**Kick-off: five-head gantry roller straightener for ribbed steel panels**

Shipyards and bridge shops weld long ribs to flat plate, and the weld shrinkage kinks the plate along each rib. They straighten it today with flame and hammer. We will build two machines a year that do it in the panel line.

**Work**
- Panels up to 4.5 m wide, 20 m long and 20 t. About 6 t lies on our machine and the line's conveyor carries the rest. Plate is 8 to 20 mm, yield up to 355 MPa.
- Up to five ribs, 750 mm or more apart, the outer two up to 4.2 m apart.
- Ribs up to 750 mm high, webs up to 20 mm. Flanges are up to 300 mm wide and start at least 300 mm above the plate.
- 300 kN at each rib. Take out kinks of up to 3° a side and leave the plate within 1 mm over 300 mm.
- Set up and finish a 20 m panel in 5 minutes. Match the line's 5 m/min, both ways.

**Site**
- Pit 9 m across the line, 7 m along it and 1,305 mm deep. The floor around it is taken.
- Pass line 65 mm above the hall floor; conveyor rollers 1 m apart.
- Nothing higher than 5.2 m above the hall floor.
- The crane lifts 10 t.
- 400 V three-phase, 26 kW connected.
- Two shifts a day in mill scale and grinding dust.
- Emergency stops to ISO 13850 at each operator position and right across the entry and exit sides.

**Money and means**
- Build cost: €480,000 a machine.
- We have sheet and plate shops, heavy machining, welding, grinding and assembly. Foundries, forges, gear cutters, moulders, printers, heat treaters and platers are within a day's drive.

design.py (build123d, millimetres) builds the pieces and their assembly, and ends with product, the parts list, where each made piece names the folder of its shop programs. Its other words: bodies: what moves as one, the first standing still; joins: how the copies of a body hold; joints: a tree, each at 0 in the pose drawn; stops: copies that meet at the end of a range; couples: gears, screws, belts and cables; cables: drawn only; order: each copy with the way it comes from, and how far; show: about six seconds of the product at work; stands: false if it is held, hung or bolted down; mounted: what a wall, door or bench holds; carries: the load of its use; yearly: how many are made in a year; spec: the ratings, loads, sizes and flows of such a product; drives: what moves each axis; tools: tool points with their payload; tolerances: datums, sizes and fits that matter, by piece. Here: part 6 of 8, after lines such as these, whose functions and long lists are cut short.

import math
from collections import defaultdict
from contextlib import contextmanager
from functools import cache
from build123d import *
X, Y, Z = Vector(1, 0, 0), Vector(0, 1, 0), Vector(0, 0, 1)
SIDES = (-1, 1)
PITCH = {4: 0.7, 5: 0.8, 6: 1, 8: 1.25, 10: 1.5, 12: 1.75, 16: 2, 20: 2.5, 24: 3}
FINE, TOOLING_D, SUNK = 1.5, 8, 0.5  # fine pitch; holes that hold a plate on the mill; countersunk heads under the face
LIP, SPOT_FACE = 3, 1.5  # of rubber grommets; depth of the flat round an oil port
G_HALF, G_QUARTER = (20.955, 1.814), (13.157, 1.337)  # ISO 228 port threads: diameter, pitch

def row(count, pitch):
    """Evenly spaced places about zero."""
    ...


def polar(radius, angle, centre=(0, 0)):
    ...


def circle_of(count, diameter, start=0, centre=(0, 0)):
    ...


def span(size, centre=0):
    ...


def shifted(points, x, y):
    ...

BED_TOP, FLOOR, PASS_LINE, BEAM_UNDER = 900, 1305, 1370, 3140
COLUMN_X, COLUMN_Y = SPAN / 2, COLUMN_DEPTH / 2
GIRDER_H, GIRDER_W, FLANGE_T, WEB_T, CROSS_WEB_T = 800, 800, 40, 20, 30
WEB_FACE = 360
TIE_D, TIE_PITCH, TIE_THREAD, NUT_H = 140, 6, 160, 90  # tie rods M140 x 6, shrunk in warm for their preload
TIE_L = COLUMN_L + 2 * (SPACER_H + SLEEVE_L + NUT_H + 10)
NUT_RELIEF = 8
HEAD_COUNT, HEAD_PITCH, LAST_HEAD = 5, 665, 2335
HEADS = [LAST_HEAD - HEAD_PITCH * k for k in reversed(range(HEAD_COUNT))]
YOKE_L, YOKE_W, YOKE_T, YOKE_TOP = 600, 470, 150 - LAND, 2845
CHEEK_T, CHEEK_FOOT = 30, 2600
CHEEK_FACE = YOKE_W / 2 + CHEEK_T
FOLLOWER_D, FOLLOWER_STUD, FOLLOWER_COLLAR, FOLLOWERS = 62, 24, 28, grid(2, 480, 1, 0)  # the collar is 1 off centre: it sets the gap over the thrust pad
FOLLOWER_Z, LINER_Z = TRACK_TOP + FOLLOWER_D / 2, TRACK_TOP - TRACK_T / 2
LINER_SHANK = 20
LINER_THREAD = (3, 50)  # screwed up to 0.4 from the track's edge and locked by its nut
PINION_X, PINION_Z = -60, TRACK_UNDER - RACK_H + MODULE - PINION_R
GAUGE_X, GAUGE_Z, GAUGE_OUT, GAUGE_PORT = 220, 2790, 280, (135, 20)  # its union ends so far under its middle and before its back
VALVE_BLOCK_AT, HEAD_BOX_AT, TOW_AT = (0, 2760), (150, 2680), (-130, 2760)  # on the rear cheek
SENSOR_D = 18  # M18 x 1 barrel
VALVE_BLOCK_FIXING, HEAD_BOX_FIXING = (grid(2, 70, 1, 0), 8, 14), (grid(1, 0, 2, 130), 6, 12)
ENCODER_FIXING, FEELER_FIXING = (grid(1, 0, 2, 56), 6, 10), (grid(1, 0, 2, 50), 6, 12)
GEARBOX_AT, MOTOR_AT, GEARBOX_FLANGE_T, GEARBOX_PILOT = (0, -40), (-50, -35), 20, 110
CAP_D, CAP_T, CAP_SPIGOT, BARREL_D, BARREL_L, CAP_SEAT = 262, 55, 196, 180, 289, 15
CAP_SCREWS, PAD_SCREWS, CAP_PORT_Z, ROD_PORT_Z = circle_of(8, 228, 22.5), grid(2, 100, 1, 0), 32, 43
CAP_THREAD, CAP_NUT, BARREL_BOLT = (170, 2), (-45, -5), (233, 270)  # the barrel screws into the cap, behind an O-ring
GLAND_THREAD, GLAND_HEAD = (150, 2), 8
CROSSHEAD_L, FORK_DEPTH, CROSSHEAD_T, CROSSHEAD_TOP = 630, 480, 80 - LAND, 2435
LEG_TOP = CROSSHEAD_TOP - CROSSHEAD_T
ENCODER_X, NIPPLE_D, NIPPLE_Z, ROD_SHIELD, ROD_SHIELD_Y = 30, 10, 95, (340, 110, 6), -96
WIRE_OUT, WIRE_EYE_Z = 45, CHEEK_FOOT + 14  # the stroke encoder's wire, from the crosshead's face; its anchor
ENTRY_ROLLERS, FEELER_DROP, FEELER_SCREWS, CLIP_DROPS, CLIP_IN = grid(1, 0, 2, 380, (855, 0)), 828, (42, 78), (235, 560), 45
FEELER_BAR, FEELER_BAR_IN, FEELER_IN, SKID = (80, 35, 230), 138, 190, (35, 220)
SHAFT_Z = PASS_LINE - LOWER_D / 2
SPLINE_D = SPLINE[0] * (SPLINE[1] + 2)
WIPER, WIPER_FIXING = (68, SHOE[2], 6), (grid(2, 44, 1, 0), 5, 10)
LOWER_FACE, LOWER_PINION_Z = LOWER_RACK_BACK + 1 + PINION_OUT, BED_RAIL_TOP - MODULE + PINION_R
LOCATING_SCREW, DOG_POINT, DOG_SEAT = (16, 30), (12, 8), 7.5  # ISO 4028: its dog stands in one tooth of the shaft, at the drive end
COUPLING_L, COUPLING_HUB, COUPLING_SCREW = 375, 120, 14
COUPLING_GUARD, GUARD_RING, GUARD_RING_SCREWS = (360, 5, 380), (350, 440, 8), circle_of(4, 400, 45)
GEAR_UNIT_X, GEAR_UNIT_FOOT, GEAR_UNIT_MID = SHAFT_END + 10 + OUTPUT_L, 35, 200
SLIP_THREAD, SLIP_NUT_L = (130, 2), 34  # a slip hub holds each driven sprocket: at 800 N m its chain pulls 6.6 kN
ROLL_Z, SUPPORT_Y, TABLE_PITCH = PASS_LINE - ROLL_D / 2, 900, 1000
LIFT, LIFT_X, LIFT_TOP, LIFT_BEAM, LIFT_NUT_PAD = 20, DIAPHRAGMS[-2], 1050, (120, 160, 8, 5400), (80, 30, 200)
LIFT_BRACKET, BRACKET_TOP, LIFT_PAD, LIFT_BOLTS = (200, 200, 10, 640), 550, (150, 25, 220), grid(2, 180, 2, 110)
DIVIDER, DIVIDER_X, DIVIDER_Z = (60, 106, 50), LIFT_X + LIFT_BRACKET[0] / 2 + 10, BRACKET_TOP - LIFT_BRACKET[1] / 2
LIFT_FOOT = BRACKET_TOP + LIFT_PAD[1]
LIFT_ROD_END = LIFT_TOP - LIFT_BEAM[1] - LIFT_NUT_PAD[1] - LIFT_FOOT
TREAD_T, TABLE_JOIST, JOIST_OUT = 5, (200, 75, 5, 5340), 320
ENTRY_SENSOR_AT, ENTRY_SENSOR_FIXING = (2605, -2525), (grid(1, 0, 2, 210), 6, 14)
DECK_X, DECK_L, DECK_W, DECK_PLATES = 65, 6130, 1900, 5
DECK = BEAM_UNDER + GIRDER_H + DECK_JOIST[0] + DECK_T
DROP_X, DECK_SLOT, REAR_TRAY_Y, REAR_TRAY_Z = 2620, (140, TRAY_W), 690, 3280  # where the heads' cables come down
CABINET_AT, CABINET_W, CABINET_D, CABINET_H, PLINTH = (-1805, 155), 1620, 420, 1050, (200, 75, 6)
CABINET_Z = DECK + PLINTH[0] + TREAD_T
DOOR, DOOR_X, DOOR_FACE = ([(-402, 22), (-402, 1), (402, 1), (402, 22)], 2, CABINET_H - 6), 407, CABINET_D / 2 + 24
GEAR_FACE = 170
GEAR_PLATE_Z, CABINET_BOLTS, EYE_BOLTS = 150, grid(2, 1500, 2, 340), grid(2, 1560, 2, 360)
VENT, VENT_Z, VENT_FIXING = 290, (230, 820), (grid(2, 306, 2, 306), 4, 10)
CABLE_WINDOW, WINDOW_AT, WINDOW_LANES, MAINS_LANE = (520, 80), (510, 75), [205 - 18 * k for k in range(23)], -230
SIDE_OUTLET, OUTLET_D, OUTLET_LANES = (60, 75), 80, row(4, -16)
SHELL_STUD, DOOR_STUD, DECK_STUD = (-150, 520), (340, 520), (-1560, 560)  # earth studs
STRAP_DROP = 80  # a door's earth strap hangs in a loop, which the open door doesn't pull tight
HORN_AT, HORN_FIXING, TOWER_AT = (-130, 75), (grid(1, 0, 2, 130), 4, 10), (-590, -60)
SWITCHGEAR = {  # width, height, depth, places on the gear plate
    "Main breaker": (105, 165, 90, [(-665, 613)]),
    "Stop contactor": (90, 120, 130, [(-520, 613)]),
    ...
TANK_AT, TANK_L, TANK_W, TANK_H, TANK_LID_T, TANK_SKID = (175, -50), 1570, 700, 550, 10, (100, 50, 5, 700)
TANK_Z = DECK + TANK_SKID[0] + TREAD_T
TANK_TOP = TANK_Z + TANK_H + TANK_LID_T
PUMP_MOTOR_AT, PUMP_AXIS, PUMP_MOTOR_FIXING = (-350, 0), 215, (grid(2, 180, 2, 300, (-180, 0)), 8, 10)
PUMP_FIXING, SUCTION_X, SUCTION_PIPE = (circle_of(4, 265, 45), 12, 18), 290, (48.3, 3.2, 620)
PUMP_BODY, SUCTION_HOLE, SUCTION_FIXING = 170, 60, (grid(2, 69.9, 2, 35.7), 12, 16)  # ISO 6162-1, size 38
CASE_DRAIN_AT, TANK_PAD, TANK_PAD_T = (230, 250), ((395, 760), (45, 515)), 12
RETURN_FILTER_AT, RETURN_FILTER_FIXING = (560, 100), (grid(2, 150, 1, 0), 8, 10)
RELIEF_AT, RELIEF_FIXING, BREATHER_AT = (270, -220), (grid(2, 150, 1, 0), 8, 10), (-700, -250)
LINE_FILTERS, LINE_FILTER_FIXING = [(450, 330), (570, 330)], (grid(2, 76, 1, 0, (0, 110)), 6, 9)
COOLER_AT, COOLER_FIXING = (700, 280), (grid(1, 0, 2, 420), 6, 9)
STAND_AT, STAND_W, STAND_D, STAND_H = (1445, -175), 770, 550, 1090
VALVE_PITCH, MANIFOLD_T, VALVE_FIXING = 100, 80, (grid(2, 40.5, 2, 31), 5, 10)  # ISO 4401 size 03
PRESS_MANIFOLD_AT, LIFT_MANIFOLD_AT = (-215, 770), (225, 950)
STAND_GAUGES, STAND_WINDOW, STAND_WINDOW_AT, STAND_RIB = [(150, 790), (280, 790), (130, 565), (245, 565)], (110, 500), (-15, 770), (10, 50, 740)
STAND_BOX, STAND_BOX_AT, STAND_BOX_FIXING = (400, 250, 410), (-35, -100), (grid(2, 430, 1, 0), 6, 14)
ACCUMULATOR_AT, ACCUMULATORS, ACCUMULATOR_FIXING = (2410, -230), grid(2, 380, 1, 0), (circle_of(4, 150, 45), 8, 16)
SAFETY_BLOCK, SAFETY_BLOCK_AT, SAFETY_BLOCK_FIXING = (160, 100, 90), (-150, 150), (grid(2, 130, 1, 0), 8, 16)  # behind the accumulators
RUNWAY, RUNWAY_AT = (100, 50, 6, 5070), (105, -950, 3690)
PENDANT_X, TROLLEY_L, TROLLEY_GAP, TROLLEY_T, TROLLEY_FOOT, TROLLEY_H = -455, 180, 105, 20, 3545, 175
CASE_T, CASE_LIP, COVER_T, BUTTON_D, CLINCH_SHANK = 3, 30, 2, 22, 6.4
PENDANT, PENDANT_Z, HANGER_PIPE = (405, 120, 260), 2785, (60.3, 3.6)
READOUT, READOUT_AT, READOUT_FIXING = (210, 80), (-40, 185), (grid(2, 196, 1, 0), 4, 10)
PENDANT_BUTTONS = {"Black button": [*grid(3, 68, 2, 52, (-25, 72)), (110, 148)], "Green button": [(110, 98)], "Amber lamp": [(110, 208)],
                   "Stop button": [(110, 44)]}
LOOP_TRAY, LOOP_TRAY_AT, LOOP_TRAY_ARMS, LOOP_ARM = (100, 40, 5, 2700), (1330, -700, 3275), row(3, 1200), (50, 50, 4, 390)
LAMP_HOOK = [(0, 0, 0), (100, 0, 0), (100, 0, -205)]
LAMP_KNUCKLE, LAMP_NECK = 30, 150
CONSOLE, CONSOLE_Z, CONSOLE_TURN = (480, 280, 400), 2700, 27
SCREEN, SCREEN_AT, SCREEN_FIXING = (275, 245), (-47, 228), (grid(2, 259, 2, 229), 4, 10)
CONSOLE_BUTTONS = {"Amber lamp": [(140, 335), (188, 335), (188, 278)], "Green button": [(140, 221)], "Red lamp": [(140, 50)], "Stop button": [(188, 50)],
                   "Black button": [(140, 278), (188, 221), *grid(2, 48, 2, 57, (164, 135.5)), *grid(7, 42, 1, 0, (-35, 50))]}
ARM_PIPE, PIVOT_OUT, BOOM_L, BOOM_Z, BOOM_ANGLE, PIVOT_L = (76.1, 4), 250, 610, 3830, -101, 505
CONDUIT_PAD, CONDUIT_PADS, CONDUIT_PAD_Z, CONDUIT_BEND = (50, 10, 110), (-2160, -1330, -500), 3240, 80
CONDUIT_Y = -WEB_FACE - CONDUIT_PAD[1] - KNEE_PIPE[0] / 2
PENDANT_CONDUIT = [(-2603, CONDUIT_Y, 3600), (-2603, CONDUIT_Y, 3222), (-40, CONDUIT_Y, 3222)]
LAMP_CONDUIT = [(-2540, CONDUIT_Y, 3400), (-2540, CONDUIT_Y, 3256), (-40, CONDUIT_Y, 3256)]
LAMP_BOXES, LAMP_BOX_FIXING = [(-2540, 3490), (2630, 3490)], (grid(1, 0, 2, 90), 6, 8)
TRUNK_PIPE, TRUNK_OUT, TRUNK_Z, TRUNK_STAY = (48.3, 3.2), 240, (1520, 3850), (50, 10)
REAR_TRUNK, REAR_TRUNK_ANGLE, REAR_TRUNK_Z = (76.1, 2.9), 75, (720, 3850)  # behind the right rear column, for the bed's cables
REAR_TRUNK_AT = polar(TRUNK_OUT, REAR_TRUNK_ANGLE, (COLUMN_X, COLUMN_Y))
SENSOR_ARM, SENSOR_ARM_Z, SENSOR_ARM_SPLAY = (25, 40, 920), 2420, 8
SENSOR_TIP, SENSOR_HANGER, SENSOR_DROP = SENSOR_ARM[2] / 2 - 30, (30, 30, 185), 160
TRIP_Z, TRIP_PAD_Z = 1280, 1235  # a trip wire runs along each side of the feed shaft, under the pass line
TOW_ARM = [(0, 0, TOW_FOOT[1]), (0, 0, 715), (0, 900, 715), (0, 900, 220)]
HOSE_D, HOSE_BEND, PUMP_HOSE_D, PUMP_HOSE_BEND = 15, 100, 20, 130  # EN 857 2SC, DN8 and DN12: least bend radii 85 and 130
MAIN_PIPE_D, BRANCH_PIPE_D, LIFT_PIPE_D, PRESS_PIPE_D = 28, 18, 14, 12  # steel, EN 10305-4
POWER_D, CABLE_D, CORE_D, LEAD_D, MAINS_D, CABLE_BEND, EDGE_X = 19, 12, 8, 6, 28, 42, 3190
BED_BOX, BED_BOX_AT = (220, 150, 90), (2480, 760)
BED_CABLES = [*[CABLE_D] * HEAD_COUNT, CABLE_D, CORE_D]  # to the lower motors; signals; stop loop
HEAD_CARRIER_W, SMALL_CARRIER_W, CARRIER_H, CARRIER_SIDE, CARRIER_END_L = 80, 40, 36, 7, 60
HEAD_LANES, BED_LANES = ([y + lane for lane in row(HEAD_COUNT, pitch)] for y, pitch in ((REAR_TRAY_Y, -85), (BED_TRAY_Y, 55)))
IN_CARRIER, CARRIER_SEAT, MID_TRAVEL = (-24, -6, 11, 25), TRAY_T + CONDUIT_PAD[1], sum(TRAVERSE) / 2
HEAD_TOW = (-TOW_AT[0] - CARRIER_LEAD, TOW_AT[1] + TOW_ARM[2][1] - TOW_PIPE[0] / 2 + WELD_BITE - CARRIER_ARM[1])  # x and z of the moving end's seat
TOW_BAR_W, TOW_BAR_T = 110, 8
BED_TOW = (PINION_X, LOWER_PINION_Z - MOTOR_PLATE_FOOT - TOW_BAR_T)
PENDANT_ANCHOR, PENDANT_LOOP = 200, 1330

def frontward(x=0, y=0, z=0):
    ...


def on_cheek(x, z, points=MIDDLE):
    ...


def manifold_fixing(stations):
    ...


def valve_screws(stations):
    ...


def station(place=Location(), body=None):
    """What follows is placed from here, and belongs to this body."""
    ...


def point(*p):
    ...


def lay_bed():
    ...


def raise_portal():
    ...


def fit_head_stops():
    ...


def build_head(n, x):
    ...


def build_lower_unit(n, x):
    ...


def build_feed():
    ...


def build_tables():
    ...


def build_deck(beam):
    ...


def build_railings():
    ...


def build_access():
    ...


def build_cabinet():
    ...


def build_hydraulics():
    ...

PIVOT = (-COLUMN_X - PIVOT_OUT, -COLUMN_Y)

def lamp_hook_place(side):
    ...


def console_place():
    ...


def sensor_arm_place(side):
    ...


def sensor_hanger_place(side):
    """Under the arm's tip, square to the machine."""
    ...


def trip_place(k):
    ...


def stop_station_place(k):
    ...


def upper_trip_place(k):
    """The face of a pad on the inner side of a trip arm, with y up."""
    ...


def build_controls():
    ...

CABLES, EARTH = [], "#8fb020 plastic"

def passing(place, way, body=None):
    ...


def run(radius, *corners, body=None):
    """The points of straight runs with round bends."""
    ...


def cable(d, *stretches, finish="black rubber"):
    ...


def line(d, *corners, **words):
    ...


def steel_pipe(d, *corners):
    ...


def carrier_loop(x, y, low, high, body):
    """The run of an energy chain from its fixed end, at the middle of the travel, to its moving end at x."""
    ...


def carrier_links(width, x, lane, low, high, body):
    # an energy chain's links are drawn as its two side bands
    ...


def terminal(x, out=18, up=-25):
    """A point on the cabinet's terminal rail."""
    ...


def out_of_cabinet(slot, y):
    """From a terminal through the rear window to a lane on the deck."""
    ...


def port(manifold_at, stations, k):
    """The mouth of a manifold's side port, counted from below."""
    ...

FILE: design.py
def wire_head(n, x):
    carriage, fork = f"carriage {n}", f"fork {n}"
    valve_z, box_x, box_z = VALVE_BLOCK_AT[1], -HEAD_BOX_AT[0], HEAD_BOX_AT[1]
    tow_x, tow_y, low, high = x + HEAD_TOW[0], CHEEK_FACE + TOW_ARM[1][2] + 90, REAR_TRAY_Z + CARRIER_SEAT + CARRIER_H / 2, HEAD_TOW[1] - CARRIER_H / 2
    carrier_links(HEAD_CARRIER_W, tow_x, HEAD_LANES[n - 1], low, high, carriage)
    inlets = [(20, CHEEK_FACE + 70, valve_z - 22), (-20, CHEEK_FACE + 70, valve_z - 22), (box_x + 45, CHEEK_FACE + 80, box_z + 35), (box_x, CHEEK_FACE + 80, box_z + 35)]
    for k, (end_x, end_y, end_z) in enumerate(inlets):
        y, riser = HEAD_LANES[n - 1] + IN_CARRIER[k], x - TOW_AT[0] - 35 - 18 * k
        if k < 2:
            mouth, window = port(PRESS_MANIFOLD_AT, HEAD_COUNT, 2 * (n - 1) + k), STAND_AT[0] + STAND_WINDOW_AT[0]
            source = [mouth, (window, mouth.Y, mouth.Z), (window, y, mouth.Z), (window, y, DECK + 10)]
        else:
            source = out_of_cabinet(2 * n + k + 8, y)
        fixed = [*source, (DROP_X, y, DECK + 10), (DROP_X, y, low), (tow_x + MID_TRAVEL + CARRIER_END_L / 2, y, low)]
        moving = carrier_loop(tow_x, y, low, high, carriage) + run(
            HOSE_BEND if k < 2 else CABLE_BEND, (tow_x, y, high), (riser, y, high), (riser, tow_y, high), (riser, tow_y, TOW_AT[1]), (riser, 800, TOW_AT[1]),
            (x + end_x, 480, end_z), (x + end_x, end_y, end_z), body=carriage)
        if k < 2:
            steel_pipe(PRESS_PIPE_D, *fixed)
            cable(HOSE_D, passing(fixed[-1], -X), moving)
        else:
            cable(CABLE_D, run(CABLE_BEND, *fixed), moving)
    with station(Pos(x, 0, 0), carriage):
        back, under, motor_y = CHEEK_FACE + 55, CHEEK_FOOT - 22, -CHEEK_FACE - 235
        motor_x, motor_top = PINION_X + MOTOR_AT[0], PINION_Z + MOTOR_AT[1] + 125
        for side, y, z in ((1, CAP_D / 2 + 154, YOKE_TOP + CAP_PORT_Z), (-1, BARREL_D / 2 + 24, YOKE_TOP + CAP_SEAT - BARREL_L + ROD_PORT_Z)):
            cable(PRESS_PIPE_D, run(3 * PRESS_PIPE_D, (0, back, valve_z + side * 40), (0, back, z), (0, y - SPOT_FACE, z)), finish="zinc steel")
        across = [(back, under), (215, under), (130, YOKE_TOP - YOKE_T - 10), (-130, YOKE_TOP - YOKE_T - 10), (-215, under)]
        union = Vector(GAUGE_X, -CHEEK_FACE - GAUGE_OUT - GAUGE_PORT[1], GAUGE_Z - GAUGE_PORT[0])
        line(LEAD_D, (50, back, valve_z - 30), (75, back, valve_z - 30), (75, back, under + 80), *[(115, *p) for p in across], (115, -380, under), (union.X, -480, under),
             (union.X, union.Y, under), union)
        line(CABLE_D, (motor_x, back, box_z - 55), *[(motor_x, *p) for p in across], (motor_x, motor_y, under), (motor_x + 170, motor_y, under + 60),
             (motor_x + 170, motor_y, motor_top - 140), (motor_x + 100, motor_y, motor_top - 25), (motor_x + 32, motor_y, motor_top - 25))
        line(LEAD_D, (0, -CHEEK_FACE - 20, FOLLOWER_Z), (0, motor_y, FOLLOWER_Z), (motor_x, motor_y, FOLLOWER_Z), (motor_x, motor_y, motor_top))
        line(LEAD_D, (-32, back - 20, valve_z + 100), (-32, back - 20, valve_z + 135), (box_x, back - 20, valve_z + 135), (box_x, back - 20, box_z + 55))
        front, low, encoder_z = -FORK_DEPTH / 2 - 13, LEG_TOP - 25, CROSSHEAD_TOP - CROSSHEAD_T / 2
        wire_y = -FORK_DEPTH / 2 - WIRE_OUT  # the encoder pays its wire out and reels it in
        cable(1, passing((ENCODER_X, wire_y, WIRE_EYE_Z), -Z), passing((ENCODER_X, wire_y, encoder_z + 42), -Z, fork), finish="stainless steel")
        plug_z = LEG_TOP - FEELER_DROP + FEELER_BAR[1] / 2 + 85
        for lane, side in zip(row(3, 30), (-1, 0, 1)):
            clip, plug, start = side * (CROSSHEAD_L / 2 - CLIP_IN), side * (CROSSHEAD_L / 2 - FEELER_IN + 60), box_x + 30 + lane
            if side:
                ends = [(start, front, low), (clip - side * 70, front, low), (clip, front, low - 80), (clip, front, plug_z + 130), (plug, front - 12, plug_z + 50), (plug, front - 12, plug_z)]
            else:
                ends = [(start, front - 32, low), (start, front - 32, encoder_z), (ENCODER_X - 54, front - 32, encoder_z)]
            cable(CABLE_D if side else LEAD_D, passing((start, CHEEK_FACE + 80, box_z - 15), Y + Z * 0.3), run(CABLE_BEND if side else 25, (start, 320, low), *ends, body=fork))


def down_rear_trunk(k):
    """The corners of a bed cable from the cabinet to the front of the bed's right end."""
    y, (trunk_x, trunk_y), z = HEAD_LANES[k // 3 + 1] + 12 + 14 * (k % 3), [REAR_TRUNK_AT, *circle_of(6, 36, 0, REAR_TRUNK_AT)][k], 510 - 14 * k
    slot, under_deck = DROP_X + 30, REAR_TRUNK_Z[1] + 55 + 13 * k
    return [*out_of_cabinet(5 + k, y)[:-1], (terminal(WINDOW_AT[0] + WINDOW_LANES[5 + k]).X, y, DECK + 26), (slot, y, DECK + 26), (slot, y, under_deck),
            (trunk_x, trunk_y, under_deck), (trunk_x, trunk_y, z), (3060, trunk_y, z), (3060, -740, z), (2660, -740, z)]


def wire_stops(box):
    """One two-channel loop through both stop stations and all four trip switches."""
    front, rear = ((trip_place(k) * Pos(0, -37, 40)).position for k in (1, 3))
    left, right = ((stop_station_place(k) * Pos(0, -35, 25)).position for k in (2, 3))
    low, inside = BED_TOP + 10, GIRDER_W / 2 - 30
    for k in (0, 2):
        for place in (trip_place, upper_trip_place):
            eye, switch = ((place(j) * Pos(0, TRIP_Z - TRIP_PAD_Z, out)).position for j, out in ((k, 25), (k + 1, 110)))
            line(3, eye, switch, finish="red plastic")
    upper_front, upper_rear = ((upper_trip_place(k) * Pos(side * 33, 0, 40)).position for k, side in ((1, -1), (3, 1)))
    top = (stop_station_place(3) * Pos(0, 35, 25)).position
    line(LEAD_D, (front.X, front.Y - 33, TRIP_PAD_Z), (front.X, front.Y - 90, TRIP_PAD_Z), (front.X, front.Y - 90, upper_front.Z),
         (upper_front.X, front.Y - 170, upper_front.Z), upper_front)
    line(LEAD_D, top, (top.X, top.Y, top.Z + 45), (upper_rear.X, 800, top.Z + 45), (upper_rear.X, 800, upper_rear.Z), upper_rear)
    line(LEAD_D, left, (left.X, left.Y, 1070), (-2650, left.Y, 1070), (-2650, inside, 1070), (-2650, inside, low), (rear.X, inside, low), (rear.X, inside, TRIP_PAD_Z),
         (rear.X, rear.Y - 33, TRIP_PAD_Z))
    line(LEAD_D, right, (right.X, right.Y, TRIP_PAD_Z), (rear.X, right.Y, TRIP_PAD_Z), (rear.X, rear.Y + 33, TRIP_PAD_Z))
    line(LEAD_D, rear, (rear.X, rear.Y, 1070), (rear.X, 410, 1070), (2860, 410, 1070), (2860, 410, low), (2860, -inside, low), (front.X, -inside, low),
         (front.X, -inside, TRIP_PAD_Z), (front.X, front.Y + 33, TRIP_PAD_Z))
    line(LEAD_D, front, (front.X, front.Y, 1000), (box.X + 95, front.Y, 1000), (box.X + 95, front.Y, box.Z + 45), box + Vector(95, 0, 45))


def wire_bed():
    box_x, box_z, box_y = *BED_BOX_AT, -WEB_FACE - CONDUIT_PAD[1] - BED_BOX[2]
    trunk, under_deck, over_guard = COLUMN_X + TRUNK_OUT, TRUNK_Z[1] + 72, BED_TOP + 545
    for slot, d, x, y, inlet in ((3, POWER_D, trunk - 7, 440, 530), (2, CABLE_D, trunk + 10, 418, 490)):
        line(d, *out_of_cabinet(slot, y), (EDGE_X + 15, y, DECK + 10), (EDGE_X + 15, y, under_deck), (x, y, under_deck), (x, -COLUMN_Y, under_deck),
             (x, -COLUMN_Y, over_guard), (x, inlet, over_guard), (3300, inlet, over_guard), (3450, inlet, SHAFT_Z + 170), (GEAR_UNIT_X + GEAR_UNIT_MID - 80, inlet, SHAFT_Z + 170))
    low, high = BRACKET_TOP + CARRIER_SEAT + CARRIER_H / 2, BED_TOW[1] - CARRIER_H / 2
    for (n, x), y in zip(NUMBERED, BED_LANES):
        saddle, tow_x, inlet = f"saddle {n}", x + BED_TOW[0], Vector(x + PINION_X - MOTOR_AT[0] + 32, -LOWER_FACE - 235, LOWER_PINION_Z - MOTOR_AT[1] - 90)
        carrier_links(SMALL_CARRIER_W, tow_x, y, low, high, saddle)
        cable(CABLE_D, run(CABLE_BEND, *down_rear_trunk(n - 1), (2660, y, low), (2500, y, low)), carrier_loop(tow_x, y, low, high, saddle),
              run(CABLE_BEND, (tow_x, y, high), (x + 80, y, high), (x + 80, inlet.Y, inlet.Z), inlet, body=saddle))
    for k, x, z in ((HEAD_COUNT, box_x + 70, box_z), (HEAD_COUNT + 1, box_x + 90, box_z - 25)):
        line(BED_CABLES[k], *down_rear_trunk(k), (2660, -740, z), (x, -740, z), (x, box_y, z))
    wire_stops(Vector(box_x, box_y, box_z))
    sensor, cylinder, encoder_z = Vector(*ENTRY_SENSOR_AT, FLOOR), LIFT_X + 65, LIFT_FOOT + 200
    line(LEAD_D, (box_x - 20, box_y, box_z - 30), (box_x - 20, sensor.Y, box_z - 30), (box_x - 20, sensor.Y, FLOOR - 100), sensor - Z * 100, sensor)
    line(LEAD_D, (box_x - 40, box_y, encoder_z), (box_x - 40, -SUPPORT_Y, encoder_z), (cylinder, -SUPPORT_Y, encoder_z))
    line(LEAD_D, (box_x + 55, box_y, box_z - 50), (box_x + 55, -840, box_z - 50), (box_x + 55, -840, 400), (3100, -840, 400), (3100, 840, 400),
         (box_x, 840, 400), (box_x, 840, encoder_z), (box_x, SUPPORT_Y, encoder_z), (cylinder, SUPPORT_Y, encoder_z))
    for side in SIDES:
        line(LEAD_D, *[(x, side * SUPPORT_Y, encoder_z) for x in span(2 * (LIFT_X - 65))])


def down_to_pit(lane, z):
    """The corners of a pipe along the deck and down past its right end."""
    y = 200 + 16 * lane
    return [(2650, y, DECK + 30), (2950, y + 360, DECK + 30), (EDGE_X, y + 360, DECK + 30), (EDGE_X, y + 360, z)]


def pipe_lifts():
    """The rod sides of a lift share one line; its piston sides each have an outlet of the flow divider."""
    piston_z, rod_z, outer, inner, outlet, riser = LIFT_FOOT + 65, LIFT_FOOT + 155, LIFT_X + 65, LIFT_X - 65, DIVIDER_X + 30, DIVIDER_X + 200
    for k, (side, rod_side) in enumerate(((-1, False), (-1, True), (1, True), (1, False))):
        mouth, y, z = port(LIFT_MANIFOLD_AT, 2, k), side * SUPPORT_Y, 320 + 20 * rod_side
        way, tail = down_to_pit(k, z), [(riser + 100, y, z), (riser + 100, y, rod_z), (outer, y, rod_z)]
        if not rod_side:
            tail = [(riser, y, z), (riser, y, DIVIDER_Z), (DIVIDER_X + DIVIDER[2], y, DIVIDER_Z)]
        steel_pipe(LIFT_PIPE_D, mouth, (1900, mouth.Y, mouth.Z), (1900, way[0][1], mouth.Z), (1900, *way[0][1:]), *way, (EDGE_X - 60, y, z), *tail)
    for side in SIDES:
        y, clear = side * SUPPORT_Y, side * (SUPPORT_Y + 140)
        steel_pipe(LIFT_PIPE_D, (-inner, y, rod_z), (inner, y, rod_z))
        steel_pipe(LIFT_PIPE_D, (outlet, y, DIVIDER_Z + DIVIDER[1] / 2), (outlet, y, piston_z), (outer, y, piston_z))
        steel_pipe(LIFT_PIPE_D, (outlet, y + side * DIVIDER[0] / 2, DIVIDER_Z), (outlet, clear, DIVIDER_Z), (120 - inner, clear, DIVIDER_Z),
                   (120 - inner, clear, piston_z), (120 - inner, y, piston_z), (-inner, y, piston_z))


def height_sensor_lead(side):
    """Down a front column, out along its arm and down its hanger."""
    root = 100 - SENSOR_ARM[2] / 2
    on_arm, on_hanger = [(0, 800, root), (0, 24, root), (0, 24, SENSOR_TIP - 160)], [(side * 70, 0, 44), (side * 70, 0, -SENSOR_DROP), (side * 35, 0, -SENSOR_DROP)]
    return [(place(side) * Pos(*corner)).position for place, corners in ((sensor_arm_place, on_arm), (sensor_hanger_place, on_hanger)) for corner in corners]


def wire_case(size, buttons, display_at, depth):
    front = -size[1] / 2
    for k, (x, z) in enumerate(place for places in buttons.values() for place in places):
        for up, colour in ((4, "blue plastic"), (-4, "white plastic")):
            cable(2.5, passing((x, front + 35, z + up), Y), passing((display_at[0] + 70 - 7 * k, front + depth, display_at[1] + up), -Y), finish=colour)


def wire_controls():
    def through_deck(k, y):
        start, x, wall_y, sill = terminal(-265 + 15 * k, 50, 0), -2700 - 15 * k, CABINET_AT[1] + SIDE_OUTLET[0] + OUTLET_LANES[k], CABINET_Z + SIDE_OUTLET[1]
        return [start, (start.X, wall_y, start.Z), (start.X, wall_y, sill), (x, wall_y, sill), (x, wall_y, DECK + 7), (x, y, DECK + 7), (slot, y, DECK + 7)]

    slot, (left, outlet_z), (right, _), outlet_y = 2 * DECK_X - DROP_X, *LAMP_BOXES, -WEB_FACE - 45
    line(CABLE_D, *through_deck(0, -520), (slot, -520, 3800), (left, outlet_y, 3620), (left, outlet_y, outlet_z + 37))
    cable(CABLE_D, run(CONDUIT_BEND, (left, CONDUIT_Y, outlet_z - 37), LAMP_CONDUIT[1], (0, *LAMP_CONDUIT[2][1:]), (80, CONDUIT_Y, 3285),
                       (right, CONDUIT_Y, 3285), (right, CONDUIT_Y, outlet_z - 37)))
    for side, x in zip(SIDES, (left, right)):
        knuckle = (lamp_hook_place(side) * Pos(*LAMP_HOOK[-1])).position + Y * 25 - Z * LAMP_KNUCKLE
        cable(9, passing((x, outlet_y - 20, outlet_z), -Y - Z), passing(knuckle, -Y + Z / 2))
    _, tray_y, tray_z = LOOP_TRAY_AT
    low, high = tray_z + LOOP_TRAY[2] + CONDUIT_PAD[1] + CARRIER_H / 2, TROLLEY_FOOT - TOW_BAR_T - CARRIER_H / 2
    inlet, hanger_y = TROLLEY_FOOT - 45, RUNWAY_AT[1]
    loop = run((high - low) / 2, (PENDANT_ANCHOR + 55, tray_y, low), (PENDANT_LOOP, tray_y, low), (PENDANT_LOOP, tray_y, high), (PENDANT_LOOP - (high - low) / 2, tray_y, high))
    loop += passing((PENDANT_X + 55, tray_y, high), -X, "pendant")
    cable(CABLE_D, run(CABLE_BEND, *through_deck(1, -560), (slot, -560, 3890), (*PENDANT_CONDUIT[0][:2], 3700), (*PENDANT_CONDUIT[0][:2], 3640)),
          run(CONDUIT_BEND, *PENDANT_CONDUIT[:2], (-45, *PENDANT_CONDUIT[2][1:])),
          run(CABLE_BEND, PENDANT_CONDUIT[2], (20, *PENDANT_CONDUIT[2][1:]), (20, -500, 3222), (20, -600, low + 30), (20, tray_y, low + 30), (120, tray_y, low), (PENDANT_ANCHOR, tray_y, low)),
          loop, run(CABLE_BEND, (PENDANT_X, tray_y, high), (PENDANT_X - 100, tray_y, high), (PENDANT_X - 100, tray_y - 80, high), (PENDANT_X, hanger_y + 90, inlet),
                    (PENDANT_X, hanger_y + HANGER_PIPE[0] / 2, inlet), body="pendant"))
    cable(CARRIER_H, loop, finish="black plastic")  # the pendant's energy chain
    with station(Pos(PENDANT_X, hanger_y, PENDANT_Z), "pendant"):
        line(LEAD_D, (0, HANGER_PIPE[0] / 2, inlet - PENDANT_Z), (0, 5, inlet - PENDANT_Z), (0, 5, READOUT_AT[1]), (0, 40 - PENDANT[1] / 2, READOUT_AT[1]))
        wire_case(PENDANT, PENDANT_BUTTONS, READOUT_AT, 40)
    drop, screen = polar(BOOM_L, BOOM_ANGLE, PIVOT), (console_place() * Pos(0, 55 - CONSOLE[1] / 2, SCREEN_AT[1] + 50)).position
    cable(CABLE_D, run(CABLE_BEND, *through_deck(2, -720), (slot, -720, 3260), (PIVOT[0], -720, 3260), (*PIVOT, 3260), (*PIVOT, 3320)),
          run(38, (*PIVOT, BOOM_Z - 60), (*PIVOT, BOOM_Z), (*drop, BOOM_Z), (*drop, screen.Z), screen, body="console"))
    with station(console_place(), "console"):
        wire_case(CONSOLE, CONSOLE_BUTTONS, SCREEN_AT, 55)
    lead = height_sensor_lead(-1)
    line(LEAD_D, *through_deck(3, lead[0].Y), (slot, lead[0].Y, lead[0].Z), *lead)
    lead = height_sensor_lead(1)
    line(LEAD_D, *out_of_cabinet(4, 460), (EDGE_X, 460, DECK + 10), (EDGE_X, 460, 3900), (2990, 460, 3900), (2990, lead[0].Y, 3900),
         (2990, lead[0].Y, lead[0].Z), *lead)


def wire_hydraulics():
    (tank_x, tank_y), (stand_x, stand_y) = TANK_AT, STAND_AT
    pump_x, axis, ports = tank_x + PUMP_MOTOR_AT[0], TANK_TOP + PUMP_AXIS, stand_y - STAND_D / 2 - 40
    relief = Vector(tank_x + RELIEF_AT[0], tank_y + RELIEF_AT[1], TANK_TOP + 80)
    first, second = (Vector(tank_x + x, tank_y - TANK_W / 2 - TANK_PAD_T - 70, TANK_Z + z + 140) for x, z in LINE_FILTERS)
    press, lift = (Vector(stand_x + x, ports, DECK + z) for x, z in (PRESS_MANIFOLD_AT, LIFT_MANIFOLD_AT))
    cooler = Vector(tank_x + COOLER_AT[0] + 25, tank_y - TANK_W / 2 - TANK_PAD_T - 100, TANK_Z + COOLER_AT[1])
    back = Vector(tank_x + RETURN_FILTER_AT[0] + 62, tank_y + RETURN_FILTER_AT[1], TANK_TOP + 80)
    near, far = (Vector(*p, DECK + 300) for p in shifted(ACCUMULATORS, *ACCUMULATOR_AT))
    cable(PUMP_HOSE_D, run(PUMP_HOSE_BEND, (pump_x + 320, tank_y, axis + 155), (pump_x + 320, tank_y, axis + 290), (relief.X, tank_y, axis + 290),
                           (relief.X, tank_y, relief.Z), relief + Y * 50))
    leak = Vector(tank_x + CASE_DRAIN_AT[0], tank_y + CASE_DRAIN_AT[1], TANK_TOP + 24)
    cable(HOSE_D, run(HOSE_BEND, (pump_x + 240, tank_y, axis + PUMP_BODY / 2), (pump_x + 240, tank_y, axis + 200), (leak.X, leak.Y, axis + 200), leak))  # keeps the case full
    steel_pipe(MAIN_PIPE_D, relief + X * 60, (first.X, relief.Y, relief.Z), (first.X, first.Y, relief.Z), first)
    steel_pipe(MAIN_PIPE_D, first + X * 48 - Z * 30, second - X * 48 - Z * 30)
    steel_pipe(MAIN_PIPE_D, second, (second.X, second.Y, press.Z + 50), press - X * 60 + Z * 50)
    steel_pipe(BRANCH_PIPE_D, press + Z * 250, press + Z * 350, (lift.X, ports, press.Z + 350), lift + Z * 100)
    safety = Vector(ACCUMULATOR_AT[0] + SAFETY_BLOCK_AT[0], ACCUMULATOR_AT[1] + 190 + SAFETY_BLOCK[2] / 2, DECK + SAFETY_BLOCK_AT[1])
    steel_pipe(MAIN_PIPE_D, lift + Y * 40, (lift.X, 140, lift.Z), (lift.X, 140, safety.Z), (1950, 140, safety.Z), (2080, safety.Y, safety.Z), safety - X * 80)
    steel_pipe(MAIN_PIPE_D, safety + X * 80, (2820, safety.Y, safety.Z), (2820, far.Y, safety.Z), far + X * 16 - Z * 150, far + X * 16)
    steel_pipe(MAIN_PIPE_D, near, near - Z * 150, far - X * 16 - Z * 150, far - X * 16)
    drain, lift_return = lift + Vector(0, 40, 50), lift + Vector(0, 40, -50)
    steel_pipe(BRANCH_PIPE_D, safety + Z * 50, safety + Z * 200, (safety.X, 175, safety.Z + 200), (drain.X, 175, safety.Z + 200), (drain.X, 175, drain.Z), drain)
    steel_pipe(BRANCH_PIPE_D, lift_return, lift_return + Y * 90, (lift.X - 150, ports + 130, press.Z + 50), press + Vector(0, 130, 50), press + Vector(0, 40, 50))
    for k, (x, z) in enumerate(STAND_GAUGES):
        stud, tapping = Vector(stand_x + x, ports + 58, DECK + z), lift + Vector(22 * SIDES[k % 2], 40, 25 * SIDES[k // 2])
        line(4, stud, (stud.X, ports + 85 + 8 * k, stud.Z), (tapping.X, ports + 85 + 8 * k, tapping.Z), tapping)
    for k, side in enumerate(SIDES):  # cooling water, from and to the shop's mains in the pit
        mouth, way = cooler + Vector(-50, 0, 160 * side), down_to_pit(5 + k, LIFT_PIPE_D / 2)
        x, y = mouth.X + 110 + 20 * k, mouth.Y - 60 - 20 * k
        steel_pipe(LIFT_PIPE_D, mouth, (mouth.X, y, mouth.Z), (mouth.X, y, DECK + 30), (x, y, DECK + 30), (x, *way[0][1:]), *way, (EDGE_X + 100 - 50 * k, 1400, LIFT_PIPE_D / 2))
    steel_pipe(MAIN_PIPE_D, press - Z * 250, (press.X, ports, cooler.Z - 160), (press.X, ports - 200, cooler.Z - 160), (cooler.X, ports - 200, cooler.Z - 160), cooler - Z * 160)
    steel_pipe(MAIN_PIPE_D, cooler + Z * 160, cooler + Z * 160 - Y * 100, (cooler.X, cooler.Y - 100, back.Z), (cooler.X, back.Y, back.Z), back)
    line(CABLE_D, *out_of_cabinet(0, 376), (-750, 376, DECK + 10), (-750, tank_y - 280, DECK + 10), (-750, tank_y - 280, axis),
         (pump_x - 170, tank_y - 280, axis), (pump_x - 170, tank_y - 190, axis))
    box = Vector(stand_x + STAND_BOX_AT[0], stand_y + STAND_BOX_AT[1], DECK + STAND_H + TREAD_T)
    line(POWER_D, *out_of_cabinet(1, 394), (box.X - 20, 394, DECK + 10), (box.X - 20, box.Y, DECK + 10), box - X * 20)
    for side, middle, count in ((-1, press, HEAD_COUNT), (1, lift, 2)):
        for k, z in enumerate(row(count, -VALVE_PITCH)):
            start, coil, x = box + Vector(side * STAND_BOX[0] / 2, 9 * k - 105, 50), middle + Vector(side * 95, -108, z), middle.X + side * (130 + 9 * k)
            line(LEAD_D, start, (x, start.Y, start.Z), (x, coil.Y, start.Z), (x, coil.Y, coil.Z), coil)
    start, coil = box + Vector(-STAND_BOX[0] / 2, 5, 50), relief + X * 110 + Z * 75
    line(LEAD_D, start, (1000, start.Y, start.Z), (1000, coil.Y, coil.Z), coil)
    start, coil = box + X * 15, safety + Vector(25, SAFETY_BLOCK[2] / 2 + 60, 0)
    line(LEAD_D, start, start - Z * 50, start + Vector(130, 0, -50), (start.X + 130, start.Y, coil.Z), (start.X + 130, 170, coil.Z), (coil.X, 170, coil.Z), coil)


def wire_cabinet():
    def pole(name, side, offset, k=0):
        _, height, _, places = SWITCHGEAR[name]
        return Vector(places[k][0] + offset, places[k][1] + side * height / 2, 25)

    def arch(a, b, rise=40, d=LEAD_D):
        line(d, a, (a.X, max(a.Y, b.Y) + rise, a.Z), (b.X, max(a.Y, b.Y) + rise, b.Z), b)

    with station(frontward(CABINET_AT[0], CABINET_AT[1] + GEAR_FACE, CABINET_Z + GEAR_PLATE_Z)):
        rail, inverters = pole("Terminal rail", 1, 0).Y, range(2 * HEAD_COUNT)
        for a, b in (("Stop contactor", "Pump starter"), ("Power supply", "Safety relay"), ("Safety relay", "Controller")):
            arch(pole(a, 1, 15), pole(b, 1, -15))
        arch(pole("Main breaker", 1, -15), pole("Power supply", 1, -15))
        arch(pole("Stop contactor", 1, 0) + Z * 30, pole("Safety relay", 1, 0) + Z * 30, 70)
        for phase in row(3, 12):  # 16 mm2
            arch(pole("Main breaker", 1, 15) + Z * phase, pole("Stop contactor", 1, -15) + Z * phase, d=CORE_D)
            arch(pole("Stop contactor", -1, 25) + Z * phase, pole("Branch breakers", -1, -65) + Z * phase, -73, CORE_D)
        for k in inverters:
            foot = pole("Traverse inverter", -1, 20, k)
            line(LEAD_D, foot, (foot.X, rail, foot.Z))
            if k:
                arch(pole("Traverse inverter", 1, 15, k - 1), pole("Traverse inverter", 1, -15, k), d=CORE_D)
                for out in (25, 45):  # fieldbus; safe torque off
                    arch(pole("Traverse inverter", 1, 15, k - 1) + Z * out, pole("Traverse inverter", 1, -15, k) + Z * out, 30)
        first = pole("Traverse inverter", 1, -15)
        line(CORE_D, (first.X, pole("Branch breakers", -1, 0).Y, first.Z), first)
        arch(pole("Branch breakers", -1, -45) + Z * 25, pole("Feed inverter", 1, 45) + Z * 25, -55, CABLE_D)
        arch(pole("Controller", -1, 230), pole("Terminal rail", 1, 480), -140)
        arch(pole("Controller", -1, -230) + Z * 45, pole("Feed inverter", 1, -45) + Z * 45, -170)
        arch(pole("Main breaker", 1, -35) + Z * 20, pole("Lamp breaker", 1, 0) + Z * 20, 150)
        for core in row(2, 14):  # to the lamps; neutral
            foot = pole("Lamp breaker", -1, core)
            line(LEAD_D, foot, (foot.X, rail, foot.Z))
        bus = pole("Traverse inverter", 1, 0, HEAD_COUNT) + Z * 25
        line(LEAD_D, (bus.X, pole("Controller", -1, 0).Y, bus.Z), bus)
        for offset, end in ((-10, pole("Feed inverter", 1, 80) + Z * 85), (0, pole("Traverse inverter", 1, 0, 1) + Z * 45), (12, pole("Terminal rail", 1, -400) + Z * 5)):
            start = pole("Safety relay", -1, offset) + Z * 45  # safe torque off, twice; the stop loop
            line(4, start, start - Y * 20, (start.X, start.Y - 20, 145 + offset), (end.X, end.Y + 45, 145 + offset), end + Y * 45, end)
        for name, offset, z, d in (("Feed inverter", 60, 10, CABLE_D), ("Pump starter", 22, 28, CORE_D)):
            foot = pole(name, -1, offset) + Z * (z - 25)
            line(d, foot, (foot.X, rail - 40, z), (-280, rail - 40, z))
        mains = point(*pole("Main breaker", -1, -30))
    sill, window, aisle = CABINET_Z + WINDOW_AT[1], CABINET_AT[0] + WINDOW_AT[0] + MAINS_LANE, CABINET_AT[1] - 60
    riser = -COLUMN_X - 60  # passes beside the trip arm
    line(MAINS_D, (riser, 1400, MAINS_D / 2), (riser, 730, MAINS_D / 2), (riser, 730, 3700), (riser, 980, 3860), (riser, 980, sill),
         (window, 980, sill), (window, aisle, sill), (mains[0], aisle, sill), (mains[0], aisle, sill + 200), (*mains[:2], sill + 450), mains)
    horn, tower = Vector(-CABINET_W / 2, *HORN_AT), Vector(*TOWER_AT, CABINET_H + TREAD_T - 18)
    for x, end, way in ((-180, horn, -X), (-165, tower, Z), (560, Vector(CABINET_W / 2 - 50, -137, VENT_Z[0] + 110), X)):
        start, end = terminal(x, 50, 0), end + Vector(*CABINET_AT, CABINET_Z)
        line(LEAD_D, start, (start.X, end.Y, start.Z), ((end - way * 100).X, end.Y, start.Z), end - way * 100, end)
    line(CORE_D, *out_of_cabinet(len(WINDOW_LANES) - 1, DECK_STUD[1])[:-1], (*DECK_STUD, DECK + 50), finish=EARTH)
    line(CORE_D, (window - 200, aisle, sill), (window - 200, terminal(0).Y, sill), terminal(window - 200 - CABINET_AT[0]), finish=EARTH)
    with station(Pos(*CABINET_AT, CABINET_Z)):
        for side, hand, x in zip(SIDES, ("left", "right"), (-200, 700)):
            start, stud = terminal(x, 50, 0) - Vector(*CABINET_AT, CABINET_Z), Vector(side * (CABINET_W / 2 - 16), *SHELL_STUD)
            line(CORE_D, start, (x, stud.Y, start.Z), (x, stud.Y, stud.Z), stud, finish=EARTH)
            on_door = Vector(side * (DOOR_X + DOOR_STUD[0]), 16 - DOOR_FACE, 3 + DOOR_STUD[1])
            cable(LEAD_D, passing(stud, -Z), passing((stud + on_door) / 2 - Z * STRAP_DROP, on_door - stud), passing(on_door, Z, f"{hand} door"), finish=EARTH)


NUMBERED = list(enumerate(HEADS, 1))
lay_bed()
for head in NUMBERED:
    build_lower_unit(*head)
build_feed()
BEAM = raise_portal()
for head in reversed(NUMBERED):
    build_head(*head)
fit_head_stops()
build_controls()
build_deck(BEAM)
build_access()
build_cabinet()
build_hydraulics()
build_railings()
build_tables()
for head in NUMBERED:
    wire_head(*head)
wire_bed()
pipe_lifts()
wire_controls()
wire_hydraulics()
wire_cabinet()

# ---------------------------------------------------------------- materials, finishes and bought parts

S235, S355, DC01, C45 = "mild steel S235", "structural steel S355", "steel DC01", "steel C45"
CRMO, BRONZE, EPDM = "alloy steel 42CrMo4", "phosphor bronze", "rubber EPDM"
BLUE, YELLOW, GREY, TREAD = "#0f55ad paint", "#d2c316 paint", "#a5a283 paint", "#77783f paint"
STEEL, BLACKENED, RUBBER = "steel", "blackened steel", "black rubber"
TRAVERSE_MOTOR = "flanged helical gear motor 400 V 0.4 kW, 1450 rpm, gearbox 100:1, 235 N m at the output, with 4 N m spring brake and absolute encoder"
FEED_MOTOR = "bevel-helical gear motor 400 V 15 kW, 1470 rpm, gearbox 230:1, 21000 N m at the keyed output shaft 140 x 250, with 150 N m spring brake and encoder"
UPPER_BEARING_NAME = "sealed full-complement cylindrical roller bearing SL04 5018 PP, 90 x 140 x 67"
LOWER_BEARING_NAME = "sealed spherical roller bearing 23030-2CS, 150 x 225 x 56"
PILLOW_NAME = "pillow block ball bearing P218, bore 90, with concentric clamp collar"
LIFT_NAME = "hydraulic cylinder 80 x 56 x 40, 21 MPa, with load-holding valve and position encoder"
HINGE_NAME = "weld-on steel door hinge 16 x 100 with a stop at 90 degrees"
LATCH_NAME = "locking quarter-turn cabinet latch with detent and its two screws"
LAMP_NAME = "swivel work lamp holder E39 with its reflector bulb 230 V 300 W"


def made(folder, material, finish, **words):
    return {"folder": folder, "material": material, "finish": finish, **words}


def bought(name, grams, finish, **words):
    return {"bought": name, "finish": finish, **({"grams": grams} if grams else {}), **words}


def thread(d, start, end, pitch=None, place=(0, 0), male=True):
    return {"male": male, "d": d, "pitch": pitch or PITCH[d], "from": [*place, start], "to": [*place, end]}


def fixed_by(fixing):
    points, d, length = fixing
    return [thread(d, 0, -length, place=p) for p in points]


def manifold_threads(stations):
    tapped_holes = [thread(5, MANIFOLD_T, MANIFOLD_T - 14, place=p, male=False) for p in valve_screws(stations)]
    return fixed_by(manifold_fixing(stations)) + tapped_holes


LINER_SEATS = [thread(LINER_SHANK, CHEEK_T, 0, FINE, place, male=False) for place in on_cheek(0, LINER_Z, FOLLOWERS)]
BUTTON_THREAD = [thread(BUTTON_D, 0, -12, 1)]
SUCTION_THREADS = [{**thread(12, 0, 0, male=False), "from": [x, -PUMP_BODY / 2, SUCTION_X + z], "to": [x, 20 - PUMP_BODY / 2, SUCTION_X + z]} for x, z in SUCTION_FIXING[0]]
PUMP_FLANGE_THREADS = [{**thread(12, 0, 0, male=False), "from": [0, y, PUMP_AXIS + z], "to": [-25, y, PUMP_AXIS + z]} for y, z in PUMP_FIXING[0]]

GUARD_RING_THREADS = [{**thread(10, 0, 0, male=False), "from": [0, y, z], "to": [22, y, z]} for y, z in GUARD_RING_SCREWS]
COUPLING_THREAD = {**thread(12, 0, 0, male=False), "from": [100, 0, COUPLING_SCREW], "to": [SPLINE_D / 2, 0, COUPLING_SCREW]}

PIECES = {
    "Girder flange": made("girder_flange", S355, BLUE),
    "Beam sole": made("beam_sole", S355, BLUE),
    "Bed top": made("bed_top", S355, BLUE),
    "Girder web": made("girder_web", S355, BLUE),
    "Diaphragm": made("diaphragm", S355, BLUE),
    "Cross web": made("cross_web", S355, BLUE),
    "Girder ear": made("girder_ear", S355, BLUE),
    "Sleeve collar": made("sleeve_collar", S355, BLUE),
    "Column sleeve": made("column_sleeve", S355, BLUE),
    "Column": made("column", S355, BLUE),
    "Column spacer": made("column_spacer", C45, BLACKENED),
    "Tie rod": made("tie_rod", C45, STEEL, threads=[thread(TIE_D, 0, TIE_THREAD, TIE_PITCH), thread(TIE_D, TIE_L, TIE_L - TIE_THREAD, TIE_PITCH)]),
    "Tie nut": made("tie_nut", CRMO, BLACKENED, threads=[thread(TIE_D, NUT_RELIEF, NUT_H, TIE_PITCH, male=False)]),
    "Bed foot": made("bed_foot", S355, BLUE),
    "Rail cap": made("rail_cap", S355, BLUE),
    "Rail web": made("rail_web", S355, BLUE),
    "Head track": made("head_track", S355, BLUE),
    "Rail gusset": made("rail_gusset", S355, BLUE),
    "Home dog": made("home_dog", S235, BLUE),
    "Rack shoulder": made("rack_shoulder", S355, BLUE),
    "Rack": made("rack", C45, STEEL),
    "Bed rail": made("bed_rail", C45, STEEL),
    "Way cover": made("way_cover", S235, BLUE),
    "Cover post": made("cover_post", S235, BLUE),
    "Head stop": made("head_stop", S355, BLUE),
    "Yoke": made("yoke", S355, BLUE),
    "Dowel": bought("ISO2338 16x50", None, STEEL),
    "Front cheek": made("front_cheek", S355, BLUE, threads=LINER_SEATS),
    "Rear cheek": made("rear_cheek", S355, BLUE, threads=LINER_SEATS),
    "Guide liner": made("guide_liner", BRONZE, "bronze", threads=[thread(LINER_SHANK, *LINER_THREAD, FINE)]),
    "Guide post": made("guide_post", "hardened shaft steel", "chrome"),
    "Track roller": bought("eccentric cam follower KRE62-PP, sealed, stud M24 x 1.5", 800, STEEL, threads=[thread(FOLLOWER_STUD, 24.5, 49.5, FINE)]),
    "Roller nut": bought("ISO4035 M24x1.5", None, BLACKENED),
    "Thin nut M20": bought("ISO4035 M20x1.5", None, BLACKENED),
    "Buffer": bought("rubber stop buffer 50 x 25 with stud M10", 90, RUBBER, threads=[thread(10, 0, -12)]),
    "Proximity switch": bought("inductive proximity switch M18 x 1, range 8 mm, 24 V PNP, with M12 plug", 70, "nickel", threads=[thread(SENSOR_D, 0, -80, 1)]),
    "Head junction box": bought("junction box IP65 with keyed sockets, laser approach sensor M18 for 50 to 1000 mm, set to 450 mm, and its two screws", 1100, GREY, threads=fixed_by(HEAD_BOX_FIXING)),
    "Counterbalance valve": bought("counterbalance valve block 25 MPa with pressure transducer 4-20 mA and its two screws", 4200, "zinc steel", threads=fixed_by(VALVE_BLOCK_FIXING)),
    "Gauge bracket": made("gauge_bracket", S235, BLUE),
    "Head gauge": bought("pressure gauge 160, 0 to 40 MPa, glycerine filled, bottom port G1/2 with union, mounting stud M20 x 1.5", 1600, "#dcdcd4 paint", threads=[thread(20, 0, -18, FINE)]),
    "Pointer": made("pointer", S235, BLUE),
    "Switch plate": made("switch_plate", S235, BLUE),
    "Traverse gear motor": bought(TRAVERSE_MOTOR, 29000, "#b4b2a6 paint"),
    "Traverse output": bought(TRAVERSE_MOTOR, 1700, STEEL),
    "Pinion key": bought("parallel key DIN 6885 B 10 x 8 x 56", 35, STEEL),
    "Pinion": made("pinion", CRMO, BLACKENED),
    "Cylinder cap": made("cylinder_cap", S355, BLUE, threads=[thread(CAP_THREAD[0], *CAP_NUT, CAP_THREAD[1], male=False)]),
    "Cylinder barrel": made("cylinder_barrel", S355, BLUE, threads=[thread(GLAND_THREAD[0], 0, 21, GLAND_THREAD[1], male=False), thread(CAP_THREAD[0], *BARREL_BOLT, CAP_THREAD[1])]),
    "Cylinder gland": made("cylinder_gland", BRONZE, "bronze", threads=[thread(GLAND_THREAD[0], 12, 30, GLAND_THREAD[1])]),
    "Plunger": made("plunger", CRMO, "chrome"),
    "Thrust pad": made("thrust_pad", BRONZE, "bronze"),
    "Piston seal": bought("piston seal 140 x 124.5 x 6.3, PTFE ring on an NBR energiser", 30, RUBBER, material="rubber NBR"),
    "Wear band": bought("split wear band 140 x 137 x 15, bronze-filled PTFE", 18, "brown plastic", material="PTFE", flexible=True),
    "Rod seal": bought("rod seal 70 x 80 x 9, polyurethane U-cup", 10, "blue plastic", material="TPU"),
    "Rod wiper": bought("rod wiper 70 x 78 x 5, polyurethane", 5, "blue plastic", material="TPU"),
    "Gland O-ring": bought("ORING 140x3", None, RUBBER, material="rubber NBR"),
    "Cap O-ring": bought("ORING 155x3", None, RUBBER, material="rubber NBR"),
    "Gland back-up ring": bought("scarf-cut PTFE back-up ring ISO 3601-4, 145 x 140.2 x 1.5", 3.5, "white plastic", material="PTFE", flexible=True),
    "Cap back-up ring": bought("scarf-cut PTFE back-up ring ISO 3601-4, 160 x 155.2 x 1.5", 3.9, "white plastic", material="PTFE", flexible=True),
    "Cap adaptor": bought("long stud adaptor G1/2 for pipe 12, with bonded seal, 35 MPa", 650, "zinc steel", threads=[thread(G_HALF[0], 0, -12, G_HALF[1])]),
    "Barrel adaptor": bought("stud adaptor G1/4 for pipe 12, with bonded seal, 35 MPa", 50, "zinc steel", threads=[thread(G_QUARTER[0], 0, -12, G_QUARTER[1])]),
    "Drain adaptor": bought("hose adaptor G1/2 with bonded seal, 35 MPa", 80, "zinc steel", threads=[thread(G_HALF[0], 0, -12, G_HALF[1])]),
    "Crosshead": made("crosshead", S355, BLUE),
    "Guide boss": made("guide_boss", C45, BLUE),
    "Guide bush": made("guide_bush", BRONZE, "bronze"),
    "Grease nipple": bought("grease nipple DIN 71412 M10 x 1", 15, "brass", threads=[thread(NIPPLE_D, 0, -6, 1)]),
    "Rod shield": made("rod_shield", S235, BLUE),
    "Fork leg": made("fork_leg", S355, BLUE),
    "Upper roller": made("upper_roller", CRMO, "#4a3d2c steel"),
    "Roller pin": made("roller_pin", CRMO, STEEL),
    "Pin spacer": made("pin_spacer", C45, STEEL),
    "Keeper plate": made("keeper_plate", C45, BLUE),
    "Upper bearing inner": bought(UPPER_BEARING_NAME, 1600, STEEL),
    "Upper bearing outer": bought(UPPER_BEARING_NAME, 2200, STEEL),
    "Bearing retainer": made("bearing_retainer", S355, BLACKENED),
    "Entry roller": bought("stud track roller 90, sealed, on a stand-off with stud M24 x 1.5", 2300, STEEL, threads=[thread(24, 0, -35, FINE)]),
    "Feeler bar": made("feeler_bar", S235, BLUE),
    "Feeler skid": made("feeler_skid", "stainless steel 304", "stainless steel"),
    "Rib feeler": bought("heavy roller-lever position sensor 24 V with its two screws", 1900, "black paint", threads=[*fixed_by(FEELER_FIXING), thread(16, 40, 28, FINE, (0, -60), False)]),
    "Feeler plug": bought("keyed brass plug with cable gland M16 x 1.5", 90, "brass", threads=[thread(16, 0, -9, FINE)]),
    "Cable clip": bought("cable clip 14 with screw stud M6", 20, "white plastic", threads=[thread(6, 0, -10)]),
    "Stroke encoder": bought("draw-wire encoder, 300 mm, 24 V, with its two screws", 400, "aluminium", threads=fixed_by(ENCODER_FIXING)),
    "Wire eye": bought("anchor post with cross hole, stud M6", 15, "zinc steel", threads=[thread(6, 0, -9)]),
    "Saddle": made("saddle", S355, BLUE),
    "Saddle shoe": made("saddle_shoe", BRONZE, "bronze"),
    "Way wiper": bought("steel-backed slideway wiper, 68 long, with its two screws", 45, "black plastic", threads=fixed_by(WIPER_FIXING)),
    "Motor plate": made("motor_plate", S355, BLUE),
    "Saddle tow bar": made("saddle_tow_bar", S235, BLUE),
    "Bearing housing": made("bearing_housing", S355, BLUE),
    "Lower roller": made("lower_roller", CRMO, "#3d3426 steel"),
    "Lower bearing inner": bought(LOWER_BEARING_NAME, 3500, STEEL),
    "Lower bearing outer": bought(LOWER_BEARING_NAME, 4500, STEEL),
    "Spline shaft": made("spline_shaft", CRMO, STEEL),
    "End sleeve": made("end_sleeve", CRMO, BLACKENED),
    "Locating screw": bought("dog-point set screw ISO 4028 M16 x 30, 45H", 33, BLACKENED, threads=[thread(*LOCATING_SCREW, DOG_POINT[1])]),
    "Pedestal": made("pedestal", S355, BLUE),
    "Feed coupling": bought("double-crowned gear coupling, 23600 N m, 47000 N m peak, 1.5 mm offset; hubs finished to order for the spline and for 140 with keyway", 85000, BLUE, threads=[COUPLING_THREAD]),
    "Feed gear motor": bought(FEED_MOTOR, 760000, BLUE, threads=GUARD_RING_THREADS),
    "Feed output": bought(FEED_MOTOR, 70000, STEEL),
    "Output key": bought("parallel key DIN 6885 B 36 x 20 x 220", 1240, STEEL),
    "Gear unit shim": made("gear_unit_shim", S235, STEEL),
    "Coupling guard": made("coupling_guard", S235, BLUE),
    "Guard ring": made("guard_ring", S235, BLUE),
    "Drive base": made("drive_base", S355, BLUE),
    "Base cheek": made("base_cheek", S355, BLUE),
    "Drive sprocket": made("drive_sprocket", C45, BLACKENED),
    "Driven sprocket": made("driven_sprocket", C45, BLACKENED),
    "Slip hub": bought("friction slip hub 180, bore 90, 400 to 1600 N m, set to 800 N m", 6500, BLACKENED, threads=[thread(SLIP_THREAD[0], -SLIP_NUT_L, 0, SLIP_THREAD[1])]),
    "Slip nut": bought("adjusting nut M130 x 2 of the slip hub, with its disc springs and pressure plate", 3400, BLACKENED, threads=[thread(SLIP_THREAD[0], -SLIP_NUT_L, -18, SLIP_THREAD[1], male=False)]),
    "Sprocket pin": bought("slotted spring pin ISO 8752 16 x 120", 115, BLACKENED),
    "Roller chain": bought("roller chain ISO 606 16B-1, 25.4 mm pitch, 104 links", 7150, BLACKENED),
    "Chain guard": made("chain_guard", S235, BLUE),
    "Guard back": made("guard_back", S235, BLUE),
    "Guard lid": made("guard_lid", S235, BLUE),
    "Guard end": made("guard_end", S235, BLUE),
    "Roll tube": made("roll_tube", S355, "#2e2516 steel"),
    "Roll disc": made("roll_disc", S355, STEEL),
    "Support tube": made("support_tube", S355, "#2e2516 steel"),
    "Support disc": made("support_disc", S355, STEEL),
    "Roll stub": made("roll_stub", S355, STEEL),
    "Support stub": made("support_stub", C45, STEEL),
    "Drive stub": made("drive_stub", C45, STEEL),
    "Pillow block": bought(PILLOW_NAME, 10900, BLUE),  # 13.5 kg a unit; the insert's outer ring and balls are drawn and weighed with the housing
    "Pillow insert": bought(PILLOW_NAME, 2600, STEEL),
    "Pillow pad": made("pillow_pad", S235, BLUE),
    "Pillow riser": made("pillow_riser", S235, BLUE),
    "Back-up roller": bought("sealed leveller back-up roller 72 x 120 on a flatted axle, 90 kN", 4500, STEEL),
    "Back-up bearer": made("back_up_bearer", S355, BLUE),
    "Lift horn": made("lift_horn", S355, BLUE),
    "Lift slide": made("lift_slide", S355, BLUE),
    "Lift liner": made("lift_liner", BRONZE, "bronze"),
    "Nip guard": made("nip_guard", S235, TREAD),
    "Nip stay": made("nip_stay", S235, BLUE),
    "Lift beam": made("lift_beam", S355, BLUE),
    "Lift rod pad": made("lift_rod_pad", S235, BLUE),
    "Lift bracket": made("lift_bracket", S355, BLUE),
    "Lift foot pad": made("lift_foot_pad", S235, BLUE),
    "Lift cylinder": bought(LIFT_NAME, 21000, BLUE),
    "Lift rod": bought(LIFT_NAME, 4800, "chrome", threads=[thread(24, LIFT_ROD_END, LIFT_ROD_END + 26)]),
    "Flow divider": bought("50:50 flow divider and combiner valve, 25 MPa, 2 to 6 l/min, with its two screws", 2200, "zinc steel", threads=fixed_by(LAMP_BOX_FIXING)),
    "Tray arm": made("tray_arm", S235, BLUE),
    "Cable tray": made("cable_tray", S235, BLUE),
    "Bed tray": made("bed_tray", S235, BLUE),
    "Lane wall": made("lane_wall", S235, BLUE),
    "Table beam": made("table_beam", S235, BLUE),
    "Table leg": made("table_leg", S235, BLUE),
    "Leg foot": made("leg_foot", S235, BLUE),
    "Table joist": made("table_joist", S235, TREAD),
    "Infill plate": made("infill_plate", S235, TREAD),
    "First infill": made("first_infill", S235, TREAD),
    "Sensor infill": made("sensor_infill", S235, TREAD),
    "Entry sensor": bought("photoelectric panel sensor 24 V in a steel hood, with its two screws", 3000, GREY, threads=fixed_by(ENTRY_SENSOR_FIXING)),
    "Stage plate": made("stage_plate", S235, TREAD),
    "Stage joist": made("stage_joist", S235, TREAD),
    "Stage leg": made("stage_leg", S235, BLUE),
    "Deck joist": made("deck_joist", S235, BLUE),
    "Deck edge": made("deck_edge", S235, BLUE),
    "Deck plate": made("deck_plate", S235, BLUE),
    "Deck end plate": made("deck_end_plate", S235, BLUE),
    "Deck grommet": bought("EPDM grommet strip for plate 8", 130, RUBBER, material=EPDM),
    "Tread cover": made("tread_cover", S235, BLUE),
    "Deck cleat": made("deck_cleat", S235, BLUE),
    "Deck lug": made("deck_lug", S235, BLUE),
    "Rail socket": made("rail_socket", S235, BLUE),
    "Rail post": made("rail_post", S235, YELLOW),
    "Long railing": made("long_railing", S235, YELLOW),
    "Short railing": made("short_railing", S235, YELLOW),
    "Left railing": made("left_railing", S235, YELLOW),
    "Front corner railing": made("front_corner_railing", S235, YELLOW),
    "Rear corner railing": made("rear_corner_railing", S235, YELLOW),
    "Operator railing": made("operator_railing", S235, YELLOW),
    "Long knee rail": made("long_knee_rail", S235, YELLOW),
    "Short knee rail": made("short_knee_rail", S235, YELLOW),
    "Operator knee rail": made("operator_knee_rail", S235, YELLOW),
    "Left knee rail": made("left_knee_rail", S235, YELLOW),
    "Front corner knee rail": made("front_corner_knee_rail", S235, YELLOW),
    "Rear corner knee rail": made("rear_corner_knee_rail", S235, YELLOW),
    "Tube plug": bought("EPDM end plug for pipe 26.9", 8, "yellow plastic", material=EPDM),
    "Toe board": made("toe_board", S235, YELLOW),
    "Left toe board": made("left_toe_board", S235, YELLOW),
    "Front toe board": made("front_toe_board", S235, YELLOW),
    "Rear toe board": made("rear_toe_board", S235, YELLOW),
    "Sign strap": made("sign_strap", S235, YELLOW),
    "Sign board": made("sign_board", DC01, "#e6e6da paint"),
    "Ladder stile": made("ladder_stile", S235, YELLOW),
    "Ladder rung": made("ladder_rung", S235, YELLOW),
    "Platform side": made("platform_side", S235, BLUE),
